**Kick-off: fifth wheel hitch base for flat deck trucks**

Flat deck owners who tow large fifth wheel trailers need a removable base to carry their hitch head. We want a double pivot base that slides into the truck's base rails and comes out again when the deck is needed. Plan on 1,000 a year.

**Loads.** Trailers weigh up to 21,000 lb (9,525 kg), with a quarter of that on the kingpin. Allow for braking at 0.3 g and cornering at 0.15 g, without permanent set, and for 300,000 surges of 0.1 g each way.

**It must fit**
- Base rails: two tracks, each taking a foot up to 8 mm thick between 345 and 400 mm from the truck's centreline and holding it down. Holes for 1/2 in pins lie on a 762 x 457 mm rectangle, with 15 mm free below the seat.
- Hitch head: two side plates, 190 mm over their outsides, bored for a 1 in pin across the truck and rounded to 20 mm about it. They carry the load at their outer edges.

**Targets**
- The head pitches at least 10 degrees each way and leans at least 3, and comes back level when unhitched. It must not knock under braking.
- Head pin axis: at most 185 mm above the rail seat.
- Locked for the road: at most 900 mm across the truck and 670 mm along it.
- Mass: at most 40 kg, for two people to lift.
- One person unlocks it by hand, with no more than 60 N per lock. A lock stays open until he closes it, and cannot shake open on the road.
- It lives outdoors, in rain and road salt.

**Money.** Factory cost at most $300; tooling at most $10,000 in all.

**Means.** We are a general fabricator with machining, cutting, forming, welding and painting in house. Our suppliers do forgings, castings, stampings, extrusions, mouldings, springs, heat treatment and plating.

# The design

**What the trailer does to the base**

The trailer weighs 9,525 x 9.81 = 93.4 kN. A quarter of that puts 23.4 kN on the head pin, braking adds 28 kN fore and aft, and cornering adds 14 kN sideways. Weight and braking together are the worst case for the tube and the bolt, because braking acts at pin height and tries to turn everything below it.

**Staying under 185 mm**

The base is an H: one beam across the truck, a side rail at each end, and the pivots in the middle. A 4 x 2 x 1/4 in tube laid flat puts the head pin 166.7 mm above the seat. On edge it would be stiffer under the weight, but it would lift the pin by 50.8 mm to 217.5 mm, over the limit.

A channel of the same size is lighter, but braking twists the beam. Each half takes 14 kN x 121 mm = 1.69 kN·m. The closed tube carries that at about 32 MPa in shear, while by simple torsion the open channel would see some 660 MPa. In bending the tube alone has 23.4 kN x 698.5 mm / 4 = 4.09 kN·m on 26 cm³, or 157 MPa. Braking also bends it sideways, by 28 kN x 698.5 mm / 4 = 4.89 kN·m on 40 cm³, or 122 MPa. The sum of 279 MPa is within S355, but not S235.

**Two pivots, one above the other**

The head pitches on a 1 in pin in the ears of a yoke. The yoke leans on a 3/4 in bolt that runs fore and aft, 54 mm below the pin. At 4 degrees of lean a foot under the yoke's end lands flat on the tube. Two rubber bumpers, 63.5 mm either side of the bolt, touch the tube when level. The falling one is squeezed by 27% at the stop and pushes the yoke back.

The yoke could be welded from plate. However, surges of 0.1 g swing the root of an ear by an estimated 110 MPa each way. A weld toe there, in fatigue class 90, would last about 2,000,000 x (90 / 220)³ = 137,000 of them, against the 300,000 asked. A ductile iron casting has no weld there and gets generous fillets, with ears 15 mm thick at the pocket floor and 12.6 mm at the pin.

**Braking tries to tip the yoke off its bolt**

Two cheeks stand on the tube and hold the bolt in double shear. Braking acts 54 mm above the bolt and the cheeks' centres are 76.2 mm apart, so it adds 28 x 54 / 76.2 = 19.8 kN to one cheek. With half the weight, that cheek takes 31.5 kN: 111 MPa shear in the bolt and 174 MPa bearing in 9.5 mm plate.

Cheeks 7.9 mm thick would also put the nut exactly where the bolt's thread begins. At 9.5 mm it seats 3.2 mm further on. The cheeks are S355, since the bolt hole's edge is estimated at 276 MPa under weight alone, above what S235 allows.

The yoke's sides clear the cheeks by 1.6 mm each, enough to slam. Milled pads about 200 mm long cut this to 0.3 mm a side. They run from ear to ear, so the thrust reaches the cheeks near two cross plates that tie them together.

A bronze bushing in the yoke turns on the bolt. It bears 22 MPa under weight and holds grease in two grooves. The lock nut is only run up to touch its cheek, because clamping would use up the play.

**Locks that stay open**

Four 1/2 in pins drop through the feet into the base rails. Braking shears them at 55 MPa if all four share it, and at 110 MPa if only two do. They stand 12.7 mm out under the feet, inside the 15 mm available.

One person cannot hold four locks open while he pushes the base. Each pin therefore has a cross pin: lifted 37 mm and given a quarter turn, it rests on a block. The spring gives about 15 N seated and 41 N parked. On the road a hairpin clip under the bracket stops the pin from rising more than about 0.9 mm.

The handles point along the rails. Pointing outwards they would make the base 2 x (381 + 74) = 910 mm wide.

**Feet that sit flat**

The side rails are angles, each bolted to an L-shaped end plate by four 1/2 in bolts. Welding them on would save the bolts, but any weld distortion would leave the base rocking on the tracks. Bolts in 13.5 mm holes let both rails settle on a level floor before tightening.

The end plates carry the tube on tapered gussets. Both angles are 6.35 mm plate and weigh about 15 kg in all. In 9.5 mm they would add over 7 kg and break the 40 kg limit.

**A thousand a year on $10,000 of tooling**

Press tools for the angles would not fit that budget, so plate parts are laser cut and bent on the brake. This asks for one thickness per part, inside bend radii of about that thickness, and holes clear of the bends. The tube is sawn, with slanted ends that clear the end plates' bends.

The tooling money goes on a sand casting pattern, which needs draft and fillets, and a small mould for the bumpers. The bushing is turned from bronze tube, and the head pin is sawn from bright bar. The lock pins are bent from rod, hardened and plated.

Against salt, the welded frame, the rails and the yoke are powder coated, the lock springs are stainless, and the tube, box and yoke pocket all drain. Bolts, nuts, roll pins, hairpin clips and the linch pin are bought.

**Order of assembly**

1. Weld the end plates, cross plates and cheeks to the tube. Ream the cheeks in line, mask the bearing faces and coat.
2. Press the bushing into the yoke, grease it and push in the bumpers.
3. Press the yoke down on its bumpers, fit the bolt and run up the nut.
4. Fit the head pin and its linch pin.
5. Weld brackets and blocks to the rails and coat them. Add springs, lock pins, roll pins and clips.
6. Unclip and park the locks, then bolt on the rails on a level floor.

**Check against the brief**

- **Permanent set:** missed at one place. Under full braking the edge of one cheek hole beds in. Before release, both cheeks need hardened steel bushes round the bolt, with a wall worked out so that neither bush nor cheek yields; this costs two turned parts and wider holes. Elsewhere margins are thin: the yoke's ear root is estimated at 365 MPa against a yield of 379, and the bushing's edge at up to 330 MPa against about 390. To be tested. Cornering bends one ear outwards above the yoke's rim by 14 kN x 17 mm on 1.9 cm³, or about 125 MPa before weight; the two together have to be worked out, and the ears thickened if they pass yield.
- **300,000 surges:** to be tested; the weld round the tube's end is estimated at 400,000.
- **Rail fit:** met. The feet lie 349.3 to 398.3 mm out, within 345 to 400, and are 6.35 mm thick, of 8 allowed; the lock pins stand on 762 x 457 mm.
- **Head fit:** met, with 193 mm between the ears at the pin for a 190 mm head.
- **Pitch:** met for 10 degrees each way; the base has no stop, and the yoke's rim lies 30 mm below the pin, clear of the head's 20 mm rounding.
- **Lean:** met, 4 degrees each way against 3.
- **Return to level, and no knock:** missed in pitch, the rest to be tested. The bumpers level only the lean, and the head, almost all of it above its pin, tips over when unhitched. Before release, a spring between yoke and head must be added to level it from either side; its force has to be worked out from the head's weight, and it must still let the head pitch 10 degrees each way. The model below does not yet have this spring or the cheeks' hardened bushes. The yoke keeps 0.6 mm of end play, the head pin has 0.4 mm in the ears, and the lock pins have up to 1.3 mm in the feet. If that knocks, the holes in the feet must be made closer first.
- **Pin height:** met, 166.7 mm of 185.
- **Size:** met, 816 x 605 mm over clips and handles, within 900 x 670. Parked handles turned outwards reach 910 mm, but only off the road.
- **Mass:** met, 35 kg of 40.
- **Locks:** met by calculation, about 45 N with the spring closed up, of 60 allowed. They park open, and the clips hold them shut.
- **Weather:** to be tested. The bushing has no grease fitting, so the bolt must be drawn to grease it.
- **Cost and tooling:** not costed. Laser cutting, brake bending and stock sections serve them, but both must be worked out from suppliers' prices before release, against $300 a base and $10,000 in all.

Two more points stay open. The bolt's thread reaches 3.2 mm into the far cheek, which leaves 6.35 mm of plain shank there, at up to 31,500 / (19.05 x 6.35) = 260 MPa in braking; the bush there must be worked out for this short bearing. At full lean the shut linch pin ring clears a cross plate by only 2 mm. If casting and welding tolerances can use that up, the cross plates must be made lower.

design.py (build123d, millimetres) builds the pieces and their assembly, and ends with product, the parts list, where each made piece names the folder of its shop programs. Its other words: bodies: what moves as one, the first standing still; joins: how the copies of a body hold; joints: a tree, each at 0 in the pose drawn; after: joints that move first; holds_by: the pair that keeps a setting, or hand, or load; stops: copies that meet at the end of a range; followers: pushed along until they touch; springs: their two ends; order: each copy with the way it comes from, and how far; show: about six seconds of the product at work; stands: false if it is held, hung or bolted down; mounted: what a wall, door or bench holds; comes_out: pulls right out; part_of: the larger machine; carries: the load of its use; yearly: how many are made in a year; spec: the ratings, loads, sizes and flows of such a product; turn: leaves its place by turning.

FILE: design.py
"""Fifth wheel hitch base for a flat deck truck: x across the truck, y fore and aft."""
from math import acos, degrees, radians, sin, tan

from build123d import *

IN = 25.4
UP = (Align.CENTER, Align.CENTER, Align.MIN)
BASE = (Align.CENTER, Align.MIN)

# Side rails and end plates
PLATE, BEND_R, CORNER_R = IN / 4, IN / 4, 3 / 8 * IN
BODY_W = 27.5 * IN
RAIL_L, RAIL_H, FOOT_W = 22 * IN, 4 * IN, 49
BOLT_YS, BOLT_Z, BOLT_HOLE = [y * IN for y in (-6.5, -2.5, 2.5, 6.5)], 2 * IN, 13.5
END_L, END_H, END_Z, END_R = 15 * IN, 62, 14.3, IN / 4
GUSSET_L, GUSSET_ROOT, GUSSET_TIP = 7 * IN, 2.5 * IN, 4 * IN

# Cross tube and the box for the yoke
TUBE_L, TUBE_W, TUBE_H, TUBE_R, TUBE_BEVEL = BODY_W - 2 * PLATE, 4 * IN, 2 * IN, 3 / 8 * IN, 7
TUBE_WALL = IN / 4
BOX_W, CROSS_T = 2.625 * IN, 5 / 16 * IN
CHEEK_T = 3 / 8 * IN  # a size over 5/16 in, to bear braking and keep the nut off the bolt's plain shank
CHEEK_L, CHEEK_H, CHEEK_TOP, CHEEK_END, CHEEK_R = 14 * IN, 62, 268, IN, IN / 2
CROSS_X, CROSS_H, TAB_L, TAB_H, SLOT_PLAY = 128, 60, 8, IN, 0.3
DRAIN_Y, DRAIN_R = -18, 8  # a notch under each cross plate drains the box
ROCK_H, ROCK_HOLE = 1.625 * IN, 19.2

# Yoke, with heights from the floor of its pocket, where the mould parts
YOKE_L, YOKE_W, YOKE_H, WALL = 221, 2.5 * IN, 39, 9.5
POCKET_L, BOSS_Z, BOSS_R = 191, 15, 19
FLOOR = 12
EAR_R, EAR_RISE, EAR_HOLE, PIVOT_H = 1.5 * IN, IN, 25.8, 54
HEEL_R, BLEND_R, EDGE_R = 11, 9.5, 3
DRAFT, PARTING_R = 1, 50  # draft for the sand mould
LEAN = tan(radians(DRAFT))
WEEP_X, WEEP_D = 35, 8  # a hole drains each half of the pocket
STOP_X, STOP_R = 92, 4  # a foot under each heel lands flat on the tube and ends the rocking
THRUST_W, THRUST_L, THRUST_H, THRUST_STOCK = BOX_W - 0.6, 200, 34, 2  # milled pads run from ear to ear, and take pull and braking to the cheeks beside the cross plates
PAD_DRAFT, PAD_FLARE, PAD_R = 15, 35, 2  # flanks of the feet and pads

# A bronze bushing is pressed into the yoke and rocks on the bolt's shank; two grooves hold its grease
# The lock nut is not torqued: it is run up until it touches its cheek, and leaves the yoke its end play
BUSH_SEAT, BUSH_TIGHT, BUSH_L, BUSH_CHAMFER = IN, 0.05, 65.5, 0.5
GROOVE_W, GROOVE_DEPTH, GROOVE_PITCH = 4, 1, 22

# Bumpers under the yoke, in spot faces; both press on the tube when it is level
BUMPER_X, BUMPER_D, BUMPER_H, BUMPER_R = 2.5 * IN, 1.5 * IN, 0.75 * IN, 1
SPOT_D, SPOT_DEPTH = 42, 4
STEM_HOLE, STEM_D, STEM_H, BARB, BARB_Z = 14, 14.4, 13, 0.5, FLOOR - SPOT_DEPTH + 1

# Pivot pin: 1 in, for the hitch head, whose bore has play on it as the ears do
PIVOT_D, PIVOT_CHAMFER, HEAD_D, HEAD_HOLE, HEAD_T = IN, 1.5, 35, 14, 3
HEAD_X = YOKE_L / 2 - (BOSS_Z + PIVOT_H - HEAD_D / 2) * LEAN
PIVOT_L = 9.38 * IN - HEAD_T
LINCH_AT, LINCH_HOLE = 226, 8.5
LINCH_D, LINCH_L, LINCH_HEAD, RING_R, RING_WIRE = 5 / 16 * IN, 42, 10, 20.5, 3.5

# Latches: the pull pins fit base rails with holes on 30 x 18 in
LATCH_X, LATCH_Y, GUIDE_HOLE = 15 * IN - BODY_W / 2, 9 * IN, 14
BRACKET_T, BRACKET_H, BRACKET_W, BRACKET_LEG, BRACKET_Z = 3 / 16 * IN, 3 * IN, 1.5 * IN, 1.5 * IN, 1.5 * IN
BRACKET_R, NOSE_R = BRACKET_T, 1.5 * IN
BLOCK_W, BLOCK_H, BLOCK_T, BLOCK_GAP = 1.25 * IN, 30, 3 / 8 * IN, 7  # the roll pin of a seated latch turns freely through the gap
DECK = IN / 2  # the pull pins stand this far out under the feet
PULL_D, PULL_H, HANDLE_L, PULL_R, PULL_CHAMFER = IN / 2, DECK + 150, 74, 0.75 * IN, 1.5
ROLL_HOLE, ROLL_D, ROLL_L, ROLL_WALL = 3 / 16 * IN, 4.8, 1.5 * IN, 1  # the roll pin as fitted; free, it is 5 across
CLIP_HOLE, CLIP_PLAY = 5 / 32 * IN, 0.8  # a clipped pin can rise by this play only
CLIP_WIRE, CLIP_LEG, CLIP_LOOP, CLIP_NECK, CLIP_BEND, CLIP_GRIP = 3.76, 32, 12.5, 4.2, 5, 0.2
CLIP_ROOT = (CLIP_LOOP, CLIP_LEG + CLIP_LOOP, 0)
SPRING_D, SPRING_WIRE, SPRING_COILS = 18.3, 1.4, 10
SPRING_FREE = 84

# Unified coarse bolts and their lock nuts
RAIL_BOLT = dict(d=IN / 2, pitch=IN / 13, length=1.25 * IN, thread=1.2 * IN, flats=0.75 * IN, head=11.5, nut=15, nut_flats=0.75 * IN)
YOKE_BOLT = dict(d=0.75 * IN, pitch=IN / 10, length=5 * IN, thread=1.75 * IN, flats=1.125 * IN, head=12, nut=22, nut_flats=17 / 16 * IN)
FLANGE_D, FLANGE_T = 26, 2.5

# Travel: the yoke each way, the ring from open to shut, a clip and the linch pin until they are free
ROCK, RING_SHUT, CLIP_OUT, LINCH_OUT = 4, 171, 45, 60

# Heights above the tips of the pull pins
TUBE_Z = DECK + END_Z + PLATE
BOX_Z = TUBE_Z + TUBE_H
ROCK_Z = BOX_Z + ROCK_H
PIVOT_Z = ROCK_Z + PIVOT_H
RING_Z = PIVOT_Z + PIVOT_D / 2 + LINCH_HEAD / 2
ROLL_Z = DECK + BRACKET_Z + BRACKET_T + ROLL_D / 2
CLIP_Z = DECK + BRACKET_Z - CLIP_PLAY - CLIP_WIRE / 2
BLOCK_Z = DECK + BRACKET_Z + BRACKET_T + BLOCK_GAP
SPRING_Z = ROLL_Z + ROLL_D / 2
SPRING_L = DECK + BRACKET_Z + BRACKET_H - BRACKET_T - SPRING_Z

# Lift of a pull pin: parked on its block, and with its spring closed up
PARK = BLOCK_Z + BLOCK_H + ROLL_D / 2 - ROLL_Z
LIFT = SPRING_L - (SPRING_COILS + 3) * SPRING_WIRE


def angle_section(foot, height):
    """A plate bent at a right angle, with its heel at the origin."""
    with BuildSketch() as section:
        Polygon((0, 0), (foot, 0), (foot, PLATE), (PLATE, PLATE), (PLATE, height), (0, height), align=None)
        fillet(section.vertices().sort_by_distance((PLATE, PLATE))[0], BEND_R)
        fillet(section.vertices().sort_by_distance((0, 0))[0], BEND_R + PLATE)
    return section.sketch


def make_side_rail():
    with BuildPart() as rail:
        with BuildSketch(Plane.XZ):
            add(angle_section(FOOT_W, RAIL_H))
        extrude(amount=RAIL_L / 2, both=True)
        fillet(rail.edges().filter_by(Axis.X).group_by(Axis.Z)[-1], CORNER_R)
        fillet(rail.edges().filter_by(Axis.Z).group_by(Axis.X)[-1], CORNER_R)
        with Locations(*[Plane.YZ * Pos(y, BOLT_Z) for y in BOLT_YS]):
            Hole(BOLT_HOLE / 2)
        with Locations((LATCH_X, -LATCH_Y), (LATCH_X, LATCH_Y)):
            Hole(GUIDE_HOLE / 2)
    return rail.part


def make_end_plate():
    with BuildPart() as plate:
        with BuildSketch(Plane.XZ):
            add(angle_section(GUSSET_L, END_H))
        extrude(amount=END_L / 2, both=True)
        with BuildSketch():
            Polygon((0, 0), (GUSSET_L, 0), (GUSSET_L, GUSSET_TIP / 2), (GUSSET_ROOT, END_L / 2), (0, END_L / 2), align=None)
            mirror(about=Plane.XZ)
        extrude(amount=END_H, mode=Mode.INTERSECT)
        fillet(plate.edges().filter_by(Axis.X).group_by(Axis.Z)[-1], END_R)
        fillet(plate.edges().filter_by(Axis.Z).filter_by_position(Axis.X, GUSSET_ROOT - 1, GUSSET_L + 1), END_R)
        with Locations(*[Plane.YZ * Pos(y, BOLT_Z - END_Z) for y in (*BOLT_YS, 0)]):  # the middle hole vents the tube
            Hole(BOLT_HOLE / 2)
    return plate.part


def make_cross_tube():
    with BuildPart() as tube:
        with BuildSketch(Plane.YZ):
            RectangleRounded(TUBE_W, TUBE_H, TUBE_R)
            RectangleRounded(TUBE_W - 2 * TUBE_WALL, TUBE_H - 2 * TUBE_WALL, TUBE_R - TUBE_WALL, mode=Mode.SUBTRACT)
        extrude(amount=TUBE_L / 2, both=True)
        with BuildSketch(Plane.XZ):  # the slanted ends clear the bends of the end plates; their lower corners stay open and drain the tube
            Trapezoid(TUBE_L, TUBE_H, 90 - TUBE_BEVEL, rotation=180)
        extrude(amount=TUBE_W, both=True, mode=Mode.INTERSECT)
    return tube.part


def make_cheek():
    with BuildPart() as cheek:
        with BuildSketch() as outline:
            Polygon((0, 0), (CHEEK_L / 2, 0), (CHEEK_L / 2, CHEEK_END), (CHEEK_TOP / 2, CHEEK_H), (0, CHEEK_H), align=None)
            mirror(about=Plane.YZ)
            fillet(outline.vertices().filter_by(lambda v: v.Y > 1), CHEEK_R)
            with Locations((-CROSS_X, 0), (CROSS_X, 0)):
                Rectangle(CROSS_T + 2 * SLOT_PLAY, TAB_H + 2 * SLOT_PLAY, align=BASE, mode=Mode.SUBTRACT)
        extrude(amount=CHEEK_T)
        with Locations((0, ROCK_H)):
            Hole(ROCK_HOLE / 2)
    return cheek.part


def make_cross_plate():
    with BuildPart() as plate:
        with BuildSketch():
            Rectangle(BOX_W, CROSS_H, align=BASE)
            Rectangle(BOX_W + 2 * TAB_L, TAB_H, align=BASE)
            with Locations((DRAIN_Y, 0)):
                Circle(DRAIN_R, mode=Mode.SUBTRACT)
        extrude(amount=CROSS_T)
    return plate.part


def make_latch_bracket():
    with BuildPart() as bracket:
        with BuildSketch(Plane.XZ) as section:
            Rectangle(BRACKET_H, BRACKET_LEG, align=BASE)
            fillet(section.vertices().group_by(Axis.Y)[0], BRACKET_R + BRACKET_T)
            with Locations((0, BRACKET_T)):
                RectangleRounded(BRACKET_H - 2 * BRACKET_T, 2 * BRACKET_LEG, BRACKET_R, align=BASE, mode=Mode.SUBTRACT)
        extrude(amount=BRACKET_W / 2, both=True)
        with BuildSketch(Plane.YZ):
            with Locations((0, BRACKET_LEG - NOSE_R)):
                Circle(NOSE_R)
        extrude(amount=BRACKET_H, both=True, mode=Mode.INTERSECT)
        with Locations(Plane.YZ * Pos(0, LATCH_X - PLATE)):
            Hole(GUIDE_HOLE / 2)
    return bracket.part


def make_rest_block():
    with BuildPart() as block:
        Box(BLOCK_H, BLOCK_W, BLOCK_T, align=UP)
    return block.part


def make_pull_pin():
    with BuildPart() as pin:
        with BuildLine(Plane.YZ):
            FilletPolyline((0, 0), (0, PULL_H), (HANDLE_L, PULL_H), radius=PULL_R)
        with BuildSketch():
            Circle(PULL_D / 2)
        sweep()
        chamfer(pin.faces().filter_by(GeomType.PLANE).edges(), PULL_CHAMFER)
        with Locations(Plane.XZ * Pos(0, ROLL_Z)):
            Hole(ROLL_HOLE / 2)
        with Locations(Plane.XZ * Pos(0, CLIP_Z)):
            Hole(CLIP_HOLE / 2)
    return pin.part


def make_latch_spring():
    with BuildPart() as spring:
        Cylinder(SPRING_D / 2, SPRING_L, align=UP)
        Hole(SPRING_D / 2 - SPRING_WIRE)
    return spring.part


def sharp_edges(part):
    """The edges at which two faces meet in a corner."""
    normals = {}
    for face in part.faces():
        for edge in face.edges():
            normals.setdefault(edge, []).append(face.normal_at(edge @ 0.5))
    return part.edges().filter_by(lambda edge: normals[edge][0].get_angle(normals[edge][-1]) > 10)


def drafted(width, height):
    """An outline of the yoke that narrows both ways from the parting."""
    with BuildSketch() as outline:
        Trapezoid(width, height, 90 - DRAFT, align=BASE)
        Trapezoid(width, ROCK_H - BOSS_Z, 90 - DRAFT, align=BASE, rotation=180)
        fillet(outline.vertices().group_by(Axis.Y)[1], PARTING_R)
    return outline.sketch


def pocket(length, height):
    """The hollow of the yoke, blended all round the boss that crosses it."""
    with BuildPart() as hollow:
        with BuildSketch():
            Rectangle(length, YOKE_W - 2 * WALL)
        extrude(amount=height, taper=-DRAFT)
        with BuildSketch(Plane.XZ) as boss:
            Trapezoid(2 * BOSS_R + 1, BOSS_Z + BOSS_R, 90 - DRAFT, align=BASE)
            fillet(boss.vertices().group_by(Axis.Y)[-1], BOSS_R)
        extrude(amount=YOKE_W, both=True, mode=Mode.SUBTRACT)
        fillet(sharp_edges(hollow.part).filter_by_position(Axis.Z, -1, height - 1), BLEND_R)
    return hollow.part


def make_yoke_casting():
    top = BOSS_Z + PIVOT_H + EAR_RISE
    tall = top + EDGE_R
    with BuildPart() as yoke:
        with BuildSketch(Plane.XZ) as side:
            add(drafted(YOKE_L, tall))
            with Locations((0, tall)):
                Trapezoid(POCKET_L + 2 * LEAN * tall, tall - YOKE_H, 90 - DRAFT, align=BASE, rotation=180, mode=Mode.SUBTRACT)
            fillet(side.vertices().group_by(Axis.Y)[-2], BLEND_R)
            with Locations(*[Pos(0, BOSS_Z) * Rot(0, 0, tilt) * Pos(0, -ROCK_H) for tilt in (-ROCK, ROCK)]):
                Rectangle(2 * YOKE_L, ROCK_H, align=BASE, rotation=180, mode=Mode.SUBTRACT)
            fillet(side.vertices().group_by(Axis.Y)[1], HEEL_R)
            with Locations((0, BOSS_Z - ROCK_H)):
                Trapezoid(2 * STOP_X, ROCK_H - BOSS_Z - FLOOR, 90 - PAD_DRAFT, align=BASE, mode=Mode.SUBTRACT)
            fillet(side.vertices().filter_by(lambda v: v.Y < 0 and abs(v.X) < STOP_X), STOP_R)
        extrude(amount=YOKE_W, both=True)
        with BuildSketch(Plane.YZ):
            with Locations((0, top - EAR_R)):
                Circle(EAR_R)
                Rectangle(2 * EAR_R, top, align=BASE, rotation=180)
            add(drafted(YOKE_W, tall), mode=Mode.INTERSECT)
        extrude(amount=YOKE_L, both=True, mode=Mode.INTERSECT)
        fillet(sharp_edges(yoke.part), EDGE_R)
        add(pocket(POCKET_L - 4 * EDGE_R, tall), mode=Mode.SUBTRACT)
        fillet(sharp_edges(yoke.part), EDGE_R)  # the round of the rim runs out before the ears
        with BuildSketch(Plane.XZ.offset(THRUST_W / 2 + THRUST_STOCK) * Rot(-DRAFT, 0, 0)) as outline:
            with Locations((0, -PAD_R)):
                Trapezoid(THRUST_L, THRUST_H, 90 - PAD_DRAFT, align=BASE)
            fillet(outline.vertices().group_by(Axis.Y)[0], PAD_R)
            fillet(outline.vertices().group_by(Axis.Y)[-1], BLEND_R)
        pad = extrude(amount=-WALL / 2, taper=-PAD_FLARE, mode=Mode.PRIVATE)
        add([pad, pad.mirror(Plane.XZ)])
        fillet(yoke.edges(Select.NEW), PAD_R)
        add(pocket(POCKET_L, tall), mode=Mode.SUBTRACT)
    return yoke.part


def make_yoke():
    with BuildPart() as yoke:
        add(make_yoke_casting())
        Box(2 * YOKE_L, THRUST_W, 2 * YOKE_L, mode=Mode.INTERSECT)
        with Locations(Plane.XZ * Pos(0, BOSS_Z)):
            Hole(BUSH_SEAT / 2)
        with Locations(Plane.YZ * Pos(0, BOSS_Z + PIVOT_H)):
            Hole(EAR_HOLE / 2)
        with Locations(*[Pos(x, 0, -FLOOR) * Rot(180, 0, 0) for x in (-BUMPER_X, BUMPER_X)]):
            CounterBoreHole(STEM_HOLE / 2, SPOT_D / 2, SPOT_DEPTH)
        with Locations((-WEEP_X, 0), (WEEP_X, 0)):
            Hole(WEEP_D / 2)
    return yoke.part


def make_bushing():
    with BuildPart() as bushing:
        Cylinder((BUSH_SEAT + BUSH_TIGHT) / 2, BUSH_L, align=UP)
        Hole(ROCK_HOLE / 2)
        chamfer(bushing.edges().filter_by(GeomType.CIRCLE), BUSH_CHAMFER)
        with Locations(*[(0, 0, (BUSH_L + side * GROOVE_PITCH) / 2) for side in (-1, 1)]):
            Cylinder(ROCK_HOLE / 2 + GROOVE_DEPTH, GROOVE_W, mode=Mode.SUBTRACT)
    return bushing.part


def make_bumper():
    with BuildPart() as bumper:
        with BuildSketch(Plane.XZ):  # the stem's barb springs out above the floor of the yoke
            Polygon((0, 0), (STEM_D / 2, 0), (STEM_D / 2, BARB_Z), (STEM_D / 2 + BARB, BARB_Z + BARB), (STEM_D / 2 - BARB, STEM_H), (0, STEM_H), align=None)
        revolve(axis=Axis.Z)
        Cylinder(BUMPER_D / 2, BUMPER_H, align=UP, rotation=(180, 0, 0))
        fillet(bumper.edges().sort_by(Axis.Z)[0], BUMPER_R)
    return bumper.part


def make_pivot_pin():
    with BuildPart() as pin:
        Cylinder(PIVOT_D / 2, PIVOT_L, align=UP)
        chamfer(pin.edges().sort_by(Axis.Z)[-1], PIVOT_CHAMFER)
        with Locations(Plane.YZ * Pos(0, LINCH_AT)):
            Hole(LINCH_HOLE / 2)
    return pin.part


def make_pin_head():
    with BuildPart() as head:
        Cylinder(HEAD_D / 2, HEAD_T, align=UP)
        Hole(HEAD_HOLE / 2)
    return head.part


def make_linch_ring():
    with BuildPart() as ring:
        with Locations(Plane.YZ * Pos(0, RING_R)):
            Torus(RING_R, RING_WIRE / 2)
        Box(LINCH_HEAD, LINCH_HEAD + 1, LINCH_HEAD, mode=Mode.SUBTRACT)
        Cylinder(RING_WIRE / 2, LINCH_HEAD + 2, rotation=(90, 0, 0))
    return ring.part


def make_linch_pin():
    with BuildPart() as pin:
        Cylinder(LINCH_D / 2, LINCH_L + LINCH_HEAD / 2, align=UP, rotation=(180, 0, 0))
        chamfer(pin.edges().sort_by(Axis.Z)[0], 1)
        Box(LINCH_HEAD, LINCH_HEAD, LINCH_HEAD)
        with Locations(Plane.XZ):
            Hole(RING_WIRE / 2 + 0.05)
    return pin.part


def make_roll_pin():
    with BuildPart() as pin:
        with BuildSketch(Plane.XZ):
            Circle(ROLL_D / 2)
            Circle(ROLL_D / 2 - ROLL_WALL, mode=Mode.SUBTRACT)
            Rectangle(ROLL_WALL, ROLL_D, align=BASE, rotation=90, mode=Mode.SUBTRACT)
        extrude(amount=ROLL_L / 2, both=True)
    return pin.part


def clip_wire(start, heading, bends):
    """Wire of the hairpin clip: each bend is (radius, angle, the straight after it)."""
    with BuildPart() as clip:
        with BuildLine():
            at, way = start, heading
            for radius, angle, straight in bends:
                if angle:
                    arc = JernArc(at, way, radius, angle)
                    at, way = arc @ 1, arc % 1
                if straight:
                    at = PolarLine(at, straight, direction=way) @ 1
        with BuildSketch(Plane(start, z_dir=heading)):
            Circle(CLIP_WIRE / 2)
        sweep()
    return clip.part


def make_hairpin_clip():
    return clip_wire((0, -CLIP_LEG, 0), (0, 1, 0), [(0, 0, 2 * CLIP_LEG), (CLIP_LOOP, -90, 0)])


def make_clip_leg():
    """The wavy leg of the hairpin clip, which springs over the pull pin and grips it."""
    wrap = (PULL_D + CLIP_WIRE) / 2 - CLIP_GRIP
    swing = acos((CLIP_NECK + CLIP_BEND) / (wrap + CLIP_BEND))
    run = CLIP_LEG - CLIP_LOOP - CLIP_BEND - (wrap + CLIP_BEND) * sin(swing)
    wave = [(CLIP_BEND, degrees(swing), 0), (wrap, -2 * degrees(swing), 0), (CLIP_BEND, degrees(swing), 2 * CLIP_BEND)]
    loop = [(CLIP_LOOP, -180, CLIP_LOOP - CLIP_NECK - CLIP_BEND), (CLIP_BEND, 90, run)]
    return clip_wire(CLIP_ROOT, (1, 0, 0), [*loop, *wave, (CLIP_BEND, 45, 2 * CLIP_BEND)])


def hexagon(flats, height):
    """A bolt's head or a nut, with chamfered corners."""
    with BuildPart() as head:
        with BuildSketch():
            RegularPolygon(flats / 2, 6, major_radius=False, rotation=90)
        extrude(amount=height)
        with BuildSketch(Plane.XY.offset(height)):
            Circle(0.49 * flats)
        extrude(amount=-height, taper=-60, mode=Mode.INTERSECT)
    return head.part


def make_bolt(size, flange=False):
    with BuildPart() as bolt:
        Cylinder(size["d"] / 2, size["length"], align=UP, rotation=(180, 0, 0))
        chamfer(bolt.edges().sort_by(Axis.Z)[0], size["pitch"] / 2)
        add(hexagon(size["flats"], size["head"]))
        if flange:
            Cylinder(FLANGE_D / 2, FLANGE_T, align=UP)
    return bolt.part


def make_lock_nut(size):
    with BuildPart() as nut:
        Cylinder(0.48 * size["nut_flats"], size["nut"], align=UP)
        fillet(nut.edges().sort_by(Axis.Z)[-1], size["pitch"])
        add(hexagon(size["nut_flats"], 0.75 * size["nut"]))
        Hole(size["d"] / 2)
    return nut.part


SIDES = [Rot(0, 0, turn) * Pos(BODY_W / 2, 0, 0) for turn in (0, 180)]
CORNERS = [side * Pos(0, y, 0) for side in SIDES for y in (-LATCH_Y, LATCH_Y)]
LATCHES = [corner * Pos(LATCH_X, 0, 0) for corner in CORNERS]
FLIPS = (180, 0, 180, 0)  # handles and clips point to the nearer end of their rail
CLIPS = [latch * Pos(0, 0, CLIP_Z) * Rot(flip, 0, 0) for latch, flip in zip(LATCHES, FLIPS)]
BOLTS = [side * Pos(0, y, DECK + BOLT_Z) * Plane.YZ.location for side in SIDES for y in BOLT_YS]
OUTWARD = Rot(0, 90, 0)
YOKE = Pos(0, 0, ROCK_Z - BOSS_Z)
LINCH_X = HEAD_X - LINCH_AT

if __name__ == "__main__":
    rail, end_plate, cheek, cross_plate = make_side_rail(), make_end_plate(), make_cheek(), make_cross_plate()
    bracket, block, pull_pin, spring = make_latch_bracket(), make_rest_block(), make_pull_pin(), make_latch_spring()
    roll_pin, clip, clip_leg, bumper = make_roll_pin(), make_hairpin_clip(), make_clip_leg(), make_bumper()
    rail_bolt, rail_nut = make_bolt(RAIL_BOLT, flange=True), make_lock_nut(RAIL_BOLT)
    assembly = Compound(children=[
        Pos(0, 0, TUBE_Z + TUBE_H / 2) * make_cross_tube(),  # Cross tube-1
        *[side * Pos(0, 0, DECK + END_Z) * Rot(0, 0, 180) * end_plate for side in SIDES],  # End plate
        *[Rot(0, 0, turn) * Pos(0, -BOX_W / 2, BOX_Z) * Rot(90, 0, 0) * cheek for turn in (0, 180)],  # Cheek
        *[Pos(x - CROSS_T / 2, 0, BOX_Z) * Plane.YZ.location * cross_plate for x in (CROSS_X, -CROSS_X)],  # Cross plate
        *[side * Pos(0, 0, DECK) * rail for side in SIDES],  # Side rail
        *[corner * Pos(PLATE, 0, DECK + BRACKET_Z + BRACKET_H / 2) * OUTWARD * bracket for corner in CORNERS],  # Latch bracket
        *[corner * Pos(PLATE + BRACKET_T, 0, BLOCK_Z + BLOCK_H / 2) * OUTWARD * block for corner in CORNERS],  # Rest block
        *[latch * Rot(0, 0, flip) * pull_pin for latch, flip in zip(LATCHES, FLIPS)],  # Pull pin
        *[latch * Pos(0, 0, SPRING_Z) * spring for latch in LATCHES],  # Latch spring
        *[latch * Pos(0, 0, ROLL_Z) * roll_pin for latch in LATCHES],  # Roll pin
        *[place * clip for place in CLIPS],  # Hairpin clip
        *[place * clip_leg for place in CLIPS],  # Clip leg
        *[place * Pos(0, 0, PLATE) * rail_bolt for place in BOLTS],  # Rail bolt
        *[place * Pos(0, 0, -PLATE) * Rot(180, 0, 0) * rail_nut for place in BOLTS],  # Rail nut
        YOKE * make_yoke(),  # Yoke-1
        Pos(0, BUSH_L / 2, ROCK_Z) * Rot(90, 0, 0) * make_bushing(),  # Bushing-1
        *[YOKE * Pos(x, 0, SPOT_DEPTH - FLOOR) * bumper for x in (BUMPER_X, -BUMPER_X)],  # Bumper
        Pos(0, -BOX_W / 2 - CHEEK_T, ROCK_Z) * Rot(90, 0, 0) * make_bolt(YOKE_BOLT),  # Yoke bolt-1
        Pos(0, BOX_W / 2 + CHEEK_T, ROCK_Z) * Rot(-90, 0, 0) * make_lock_nut(YOKE_BOLT),  # Yoke nut-1
        Pos(HEAD_X, 0, PIVOT_Z) * Rot(0, -90, 0) * make_pivot_pin(),  # Pivot pin-1
        Pos(HEAD_X, 0, PIVOT_Z) * OUTWARD * make_pin_head(),  # Pin head-1
        Pos(LINCH_X, 0, RING_Z) * make_linch_pin(),  # Linch pin-1
        Pos(LINCH_X, 0, RING_Z) * make_linch_ring(),  # Linch ring-1
    ])


def made(folder, material="structural steel S355", finish="#6b7076 paint"):
    return {"folder": folder, "material": material, "finish": finish}


def plated(name, **more):
    return {"bought": name, "material": "steel", "finish": "zinc steel", **more}


def thread(size, male):
    start, end = (size["thread"] - size["length"], -size["length"]) if male else (0, size["nut"])
    return [{"male": male, "d": size["d"], "pitch": size["pitch"], "from": [0, 0, start], "to": [0, 0, end]}]


def copies(name, numbers):
    return [f"{name}-{n}" for n in numbers]


def point(place, z):
    return [place.position.X, place.position.Y, z]


TWO, FOUR = (1, 2), (1, 2, 3, 4)
X, Y, Z = [1, 0, 0], [0, 1, 0], [0, 0, 1]
LATCH = dict(zip(FOUR, LATCHES))
END = {n: [0, 1 if place.position.Y > 0 else -1, 0] for n, place in LATCH.items()}
OUT = {1: [1, 0, 0], 2: [-1, 0, 0]}


def rail_steps(n):
    """Welds a rail and, once it is coated, fits its two latches."""
    ends = (2 * n - 1, 2 * n)
    return {"group": f"rail {n}", "steps": [
        {"put": [f"Side rail-{n}"]},
        {"put": copies("Latch bracket", ends), "from": OUT[n], "travel": 50},
        {"put": copies("Rest block", ends), "from": OUT[n], "travel": 50},
        {"put": copies("Latch spring", ends), "from": OUT[n], "travel": 40},
        {"put": copies("Pull pin", ends), "from": Z, "travel": 135},
        *[{"put": [f"Roll pin-{k}"], "from": END[k], "travel": 45} for k in ends],
        *[{"put": [f"Hairpin clip-{k}", f"Clip leg-{k}"], "from": END[k], "travel": CLIP_OUT} for k in ends]]}


product = {
    "name": "Fifth wheel hitch base, flat deck, double pivot",
    "yearly": 1000,
    "pieces": {
        "Cross tube": made("cross_tube"),
        "End plate": made("end_plate", "mild steel S235"),
        "Cheek": made("cheek"),
        "Cross plate": made("cross_plate"),
        "Side rail": made("side_rail", "mild steel S235"),
        "Latch bracket": made("latch_bracket", "mild steel S235"),
        "Rest block": made("rest_block", "mild steel S235"),
        "Pull pin": made("pull_pin", "steel C45", "zinc steel"),
        "Latch spring": made("latch_spring", "stainless steel 304", "stainless steel"),
        "Yoke": made("yoke", "ductile iron"),  # ASTM A536 grade 80-55-06, as cast
        "Bushing": made("bushing", "phosphor bronze", "bronze"),  # hard drawn C544 bearing bronze
        "Bumper": made("bumper", "rubber CR", "black rubber"),
        "Pivot pin": made("pivot_pin", "steel C45", "zinc steel"),
        "Pin head": made("pin_head", "mild steel S235", "zinc steel"),
        "Linch pin": plated("linch pin 5/16 in with spring ring"),
        "Linch ring": plated("linch pin 5/16 in with spring ring"),
        "Roll pin": plated("slotted spring pin 3/16 x 1-1/2 in"),
        "Hairpin clip": plated("hairpin clip 0.148 x 3.06 in", material="spring steel"),
        "Clip leg": plated("hairpin clip 0.148 x 3.06 in", material="spring steel", flexible=True),  # one wire with the clip
        "Rail bolt": plated("hex flange bolt 1/2-13 UNC x 1-1/4 in, Grade 5", threads=thread(RAIL_BOLT, True)),
        "Rail nut": plated("nylon insert lock nut 1/2-13 UNC", threads=thread(RAIL_BOLT, False)),
        "Yoke bolt": plated("hex bolt 3/4-10 UNC x 5 in, Grade 8", threads=thread(YOKE_BOLT, True)),
        "Yoke nut": plated("nylon insert lock nut 3/4-10 UNC", threads=thread(YOKE_BOLT, False)),
    },
    "bodies": {
        "frame": ["Cross tube-1"],
        "yoke": ["Yoke-1", "Bushing-1", "Bumper-1", "Bumper-2"],
        "pivot pin": ["Pivot pin-1", "Pin head-1"],
        "linch pin": ["Linch pin-1"],
        "linch ring": ["Linch ring-1"],
        **{f"latch {n}": [f"Pull pin-{n}", f"Roll pin-{n}"] for n in FOUR},
        **{f"clip {n}": [f"Hairpin clip-{n}"] for n in FOUR},
        **{f"leg {n}": [f"Clip leg-{n}"] for n in FOUR},
    },
    "joins": [  # MIG welds
        # 3/16 in fillet across the tube's top, 1/4 in round its upper corners, and both lower corners all along the gusset;
        # down each side a groove weld fills the slant to 1/2 in above the gusset, and is dressed flush where the nut seats
        *[[f"End plate-{n}", "Cross tube-1", "weld"] for n in TWO],
        # the box is welded from outside only, round a spacer that holds its width, and the drains are left open
        *[[f"{name}-{n}", "Cross tube-1", "weld"] for name in ("Cheek", "Cross plate") for n in TWO],
        *[[f"Cross plate-{n}", f"Cheek-{k}", "weld"] for n in TWO for k in TWO],
        *[[f"Latch bracket-{n}", f"Side rail-{(n + 1) // 2}", "weld"] for n in FOUR],
        *[[f"Rest block-{n}", f"Latch bracket-{n}", "weld"] for n in FOUR],
        *[[f"Roll pin-{n}", f"Pull pin-{n}", "press"] for n in FOUR],
        *[[f"Bumper-{n}", "Yoke-1", "press"] for n in TWO],  # and caught by the barb
        ["Bushing-1", "Yoke-1", "press"],
        ["Pin head-1", "Pivot pin-1", "weld"],  # a plug weld through the head's hole, with no bead outside
    ],
    "joints": [
        {"name": "rock", "type": "hinge", "on": "frame", "moves": "yoke", "at": [0, 0, ROCK_Z], "axis": Y, "range": [-ROCK, ROCK],
         "holds_by": ["Bumper-1", "Cross tube-1"]},
        # the second pivot: the hitch head tilts on this pin, which turns with its linch pin in, and slides once that is out
        {"name": "pivot", "type": "turn-slide", "on": "yoke", "moves": "pivot pin", "at": [0, 0, PIVOT_Z], "axis": X,
         "range": {"slide": [0, PIVOT_L], "turn": [-180, 180]}, "comes_out": True, "after": {"linch": LINCH_OUT}},
        {"name": "linch", "type": "slide", "on": "pivot pin", "moves": "linch pin", "at": [LINCH_X, 0, PIVOT_Z], "axis": Z, "range": [0, LINCH_OUT],
         "comes_out": True},
        {"name": "ring", "type": "hinge", "on": "linch pin", "moves": "linch ring", "at": [LINCH_X, 0, RING_Z], "axis": [0, -1, 0],
         "range": [0, RING_SHUT], "holds_by": ["Linch ring-1", "Linch pin-1"]},
        *[{"name": f"clip {n}", "type": "slide", "on": "frame", "moves": f"clip {n}", "at": point(LATCH[n], CLIP_Z), "axis": END[n],
           "range": [0, CLIP_OUT], "comes_out": True, "holds_by": [f"Clip leg-{n}", f"Pull pin-{n}"]} for n in FOUR],
        *[{"name": f"leg {n}", "type": "hinge", "on": f"clip {n}", "moves": f"leg {n}", "at": list((place * Pos(CLIP_ROOT)).position),
           "axis": list(Plane(place).z_dir), "range": [0, 8]} for n, place in zip(FOUR, CLIPS)],
        *[{"name": f"latch {n}", "type": "turn-slide", "on": "frame", "moves": f"latch {n}", "at": point(LATCH[n], ROLL_Z), "axis": Z,
           "range": {"slide": [0, LIFT], "turn": [-180, 180]}, "after": {f"clip {n}": CLIP_OUT, f"latch {n}.slide": PARK}} for n in FOUR],
    ],
    "stops": [  # a pull pin's lift ends where its spring closes up
        *[{"joint": "rock", "at": tilt, "between": ["Yoke-1", "Cross tube-1"]} for tilt in (-ROCK, ROCK)],
        *[{"joint": f"latch {n}.slide", "at": 0, "between": [f"Roll pin-{n}", f"Latch bracket-{n}"]} for n in FOUR],
    ],
    "followers": [{"joint": f"leg {n}", "between": [f"Clip leg-{n}", f"Pull pin-{n}"], "toward": -1} for n in FOUR],
    "springs": [{"copy": f"Latch spring-{n}", "from": [f"latch {n}", point(LATCH[n], SPRING_Z)],
                 "to": ["frame", point(LATCH[n], SPRING_Z + SPRING_L)]} for n in FOUR],
    "order": [
        {"put": ["Cross tube-1"]},
        *[{"put": [f"End plate-{n}"], "from": [0, 0, -1], "travel": 70} for n in TWO],
        {"put": copies("Cross plate", TWO), "from": Z, "travel": 40},
        {"put": copies("Cheek", TWO), "from": Z, "travel": 70},
        {"group": "yoke", "steps": [
            {"put": ["Yoke-1"]},
            {"put": ["Bushing-1"], "from": Y, "travel": 70},
            {"put": copies("Bumper", TWO), "from": [0, 0, -1], "travel": 20}]},
        {"put": ["@yoke"], "from": Z, "travel": 70},
        {"put": ["Yoke bolt-1"], "from": [0, -1, 0], "travel": 135},
        {"put": ["Yoke nut-1"], "from": Y, "travel": 50},
        {"group": "pivot pin", "steps": [{"put": ["Pivot pin-1"]}, {"put": ["Pin head-1"], "from": X, "travel": 20}]},
        {"put": ["@pivot pin"], "from": X, "travel": 245},
        {"put": ["Linch pin-1", "Linch ring-1"], "from": Z, "travel": LINCH_OUT},
        *[step for n in TWO for step in (
            rail_steps(n),
            {"put": [f"@rail {n}"], "from": OUT[n], "travel": 40},
            {"put": copies("Rail bolt", range(4 * n - 3, 4 * n + 1)), "from": OUT[n], "travel": 40},
            {"put": copies("Rail nut", range(4 * n - 3, 4 * n + 1)), "from": OUT[3 - n], "travel": 25})],
    ],
    "show": [
        {"move": {"ring": RING_SHUT}, "seconds": 0.5},
        {"move": {"rock": ROCK, "pivot.turn": 15}, "seconds": 0.5},
        {"move": {"rock": -ROCK, "pivot.turn": -15}, "seconds": 0.9},
        {"move": {"rock": 0, "pivot.turn": 0}, "seconds": 0.5},
        {"move": {f"clip {n}": CLIP_OUT for n in FOUR}, "seconds": 0.5},
        {"move": {f"latch {n}.slide": PARK for n in FOUR}, "seconds": 0.8},
        {"move": {f"latch {n}.turn": turn for n, turn in zip(FOUR, (90, -90, 90, -90))}, "seconds": 0.9},
        {"move": {f"latch {n}.turn": 0 for n in FOUR}, "seconds": 0.7},
        {"move": {f"latch {n}.slide": 0 for n in FOUR}, "seconds": 0.3},
        {"move": {f"clip {n}": 0 for n in FOUR}, "seconds": 0.5},
    ],
    # 21,000 lb trailer: a quarter of its weight, and braking at 0.3 g; the head bears on the pin only next to the ears
    "carries": [{"on": ["Pivot pin-1"], "newtons": 23400}, {"on": ["Pivot pin-1"], "newtons": 28000, "way": Y}],
    "spec": {"size": [816, 605, 240], "grams": 35000, "work": [{"drive": "latch 1.slide", "by": "hand", "out": "latch 1.slide", "travel": LIFT}],
             "loads": [{"on": "Yoke-1", "newtons": 14000, "way": X, "at": [POCKET_L / 2, 0, PIVOT_Z - PIVOT_D / 2]}]},  # the head against an ear, cornering at 0.15 g
    "stands": False,
    "mounted": ["Side rail-1", "Side rail-2"],  # their feet lie in the truck's base rails, which the pull pins lock them to
    "part_of": "fifth wheel hitch on a flat deck truck",
}
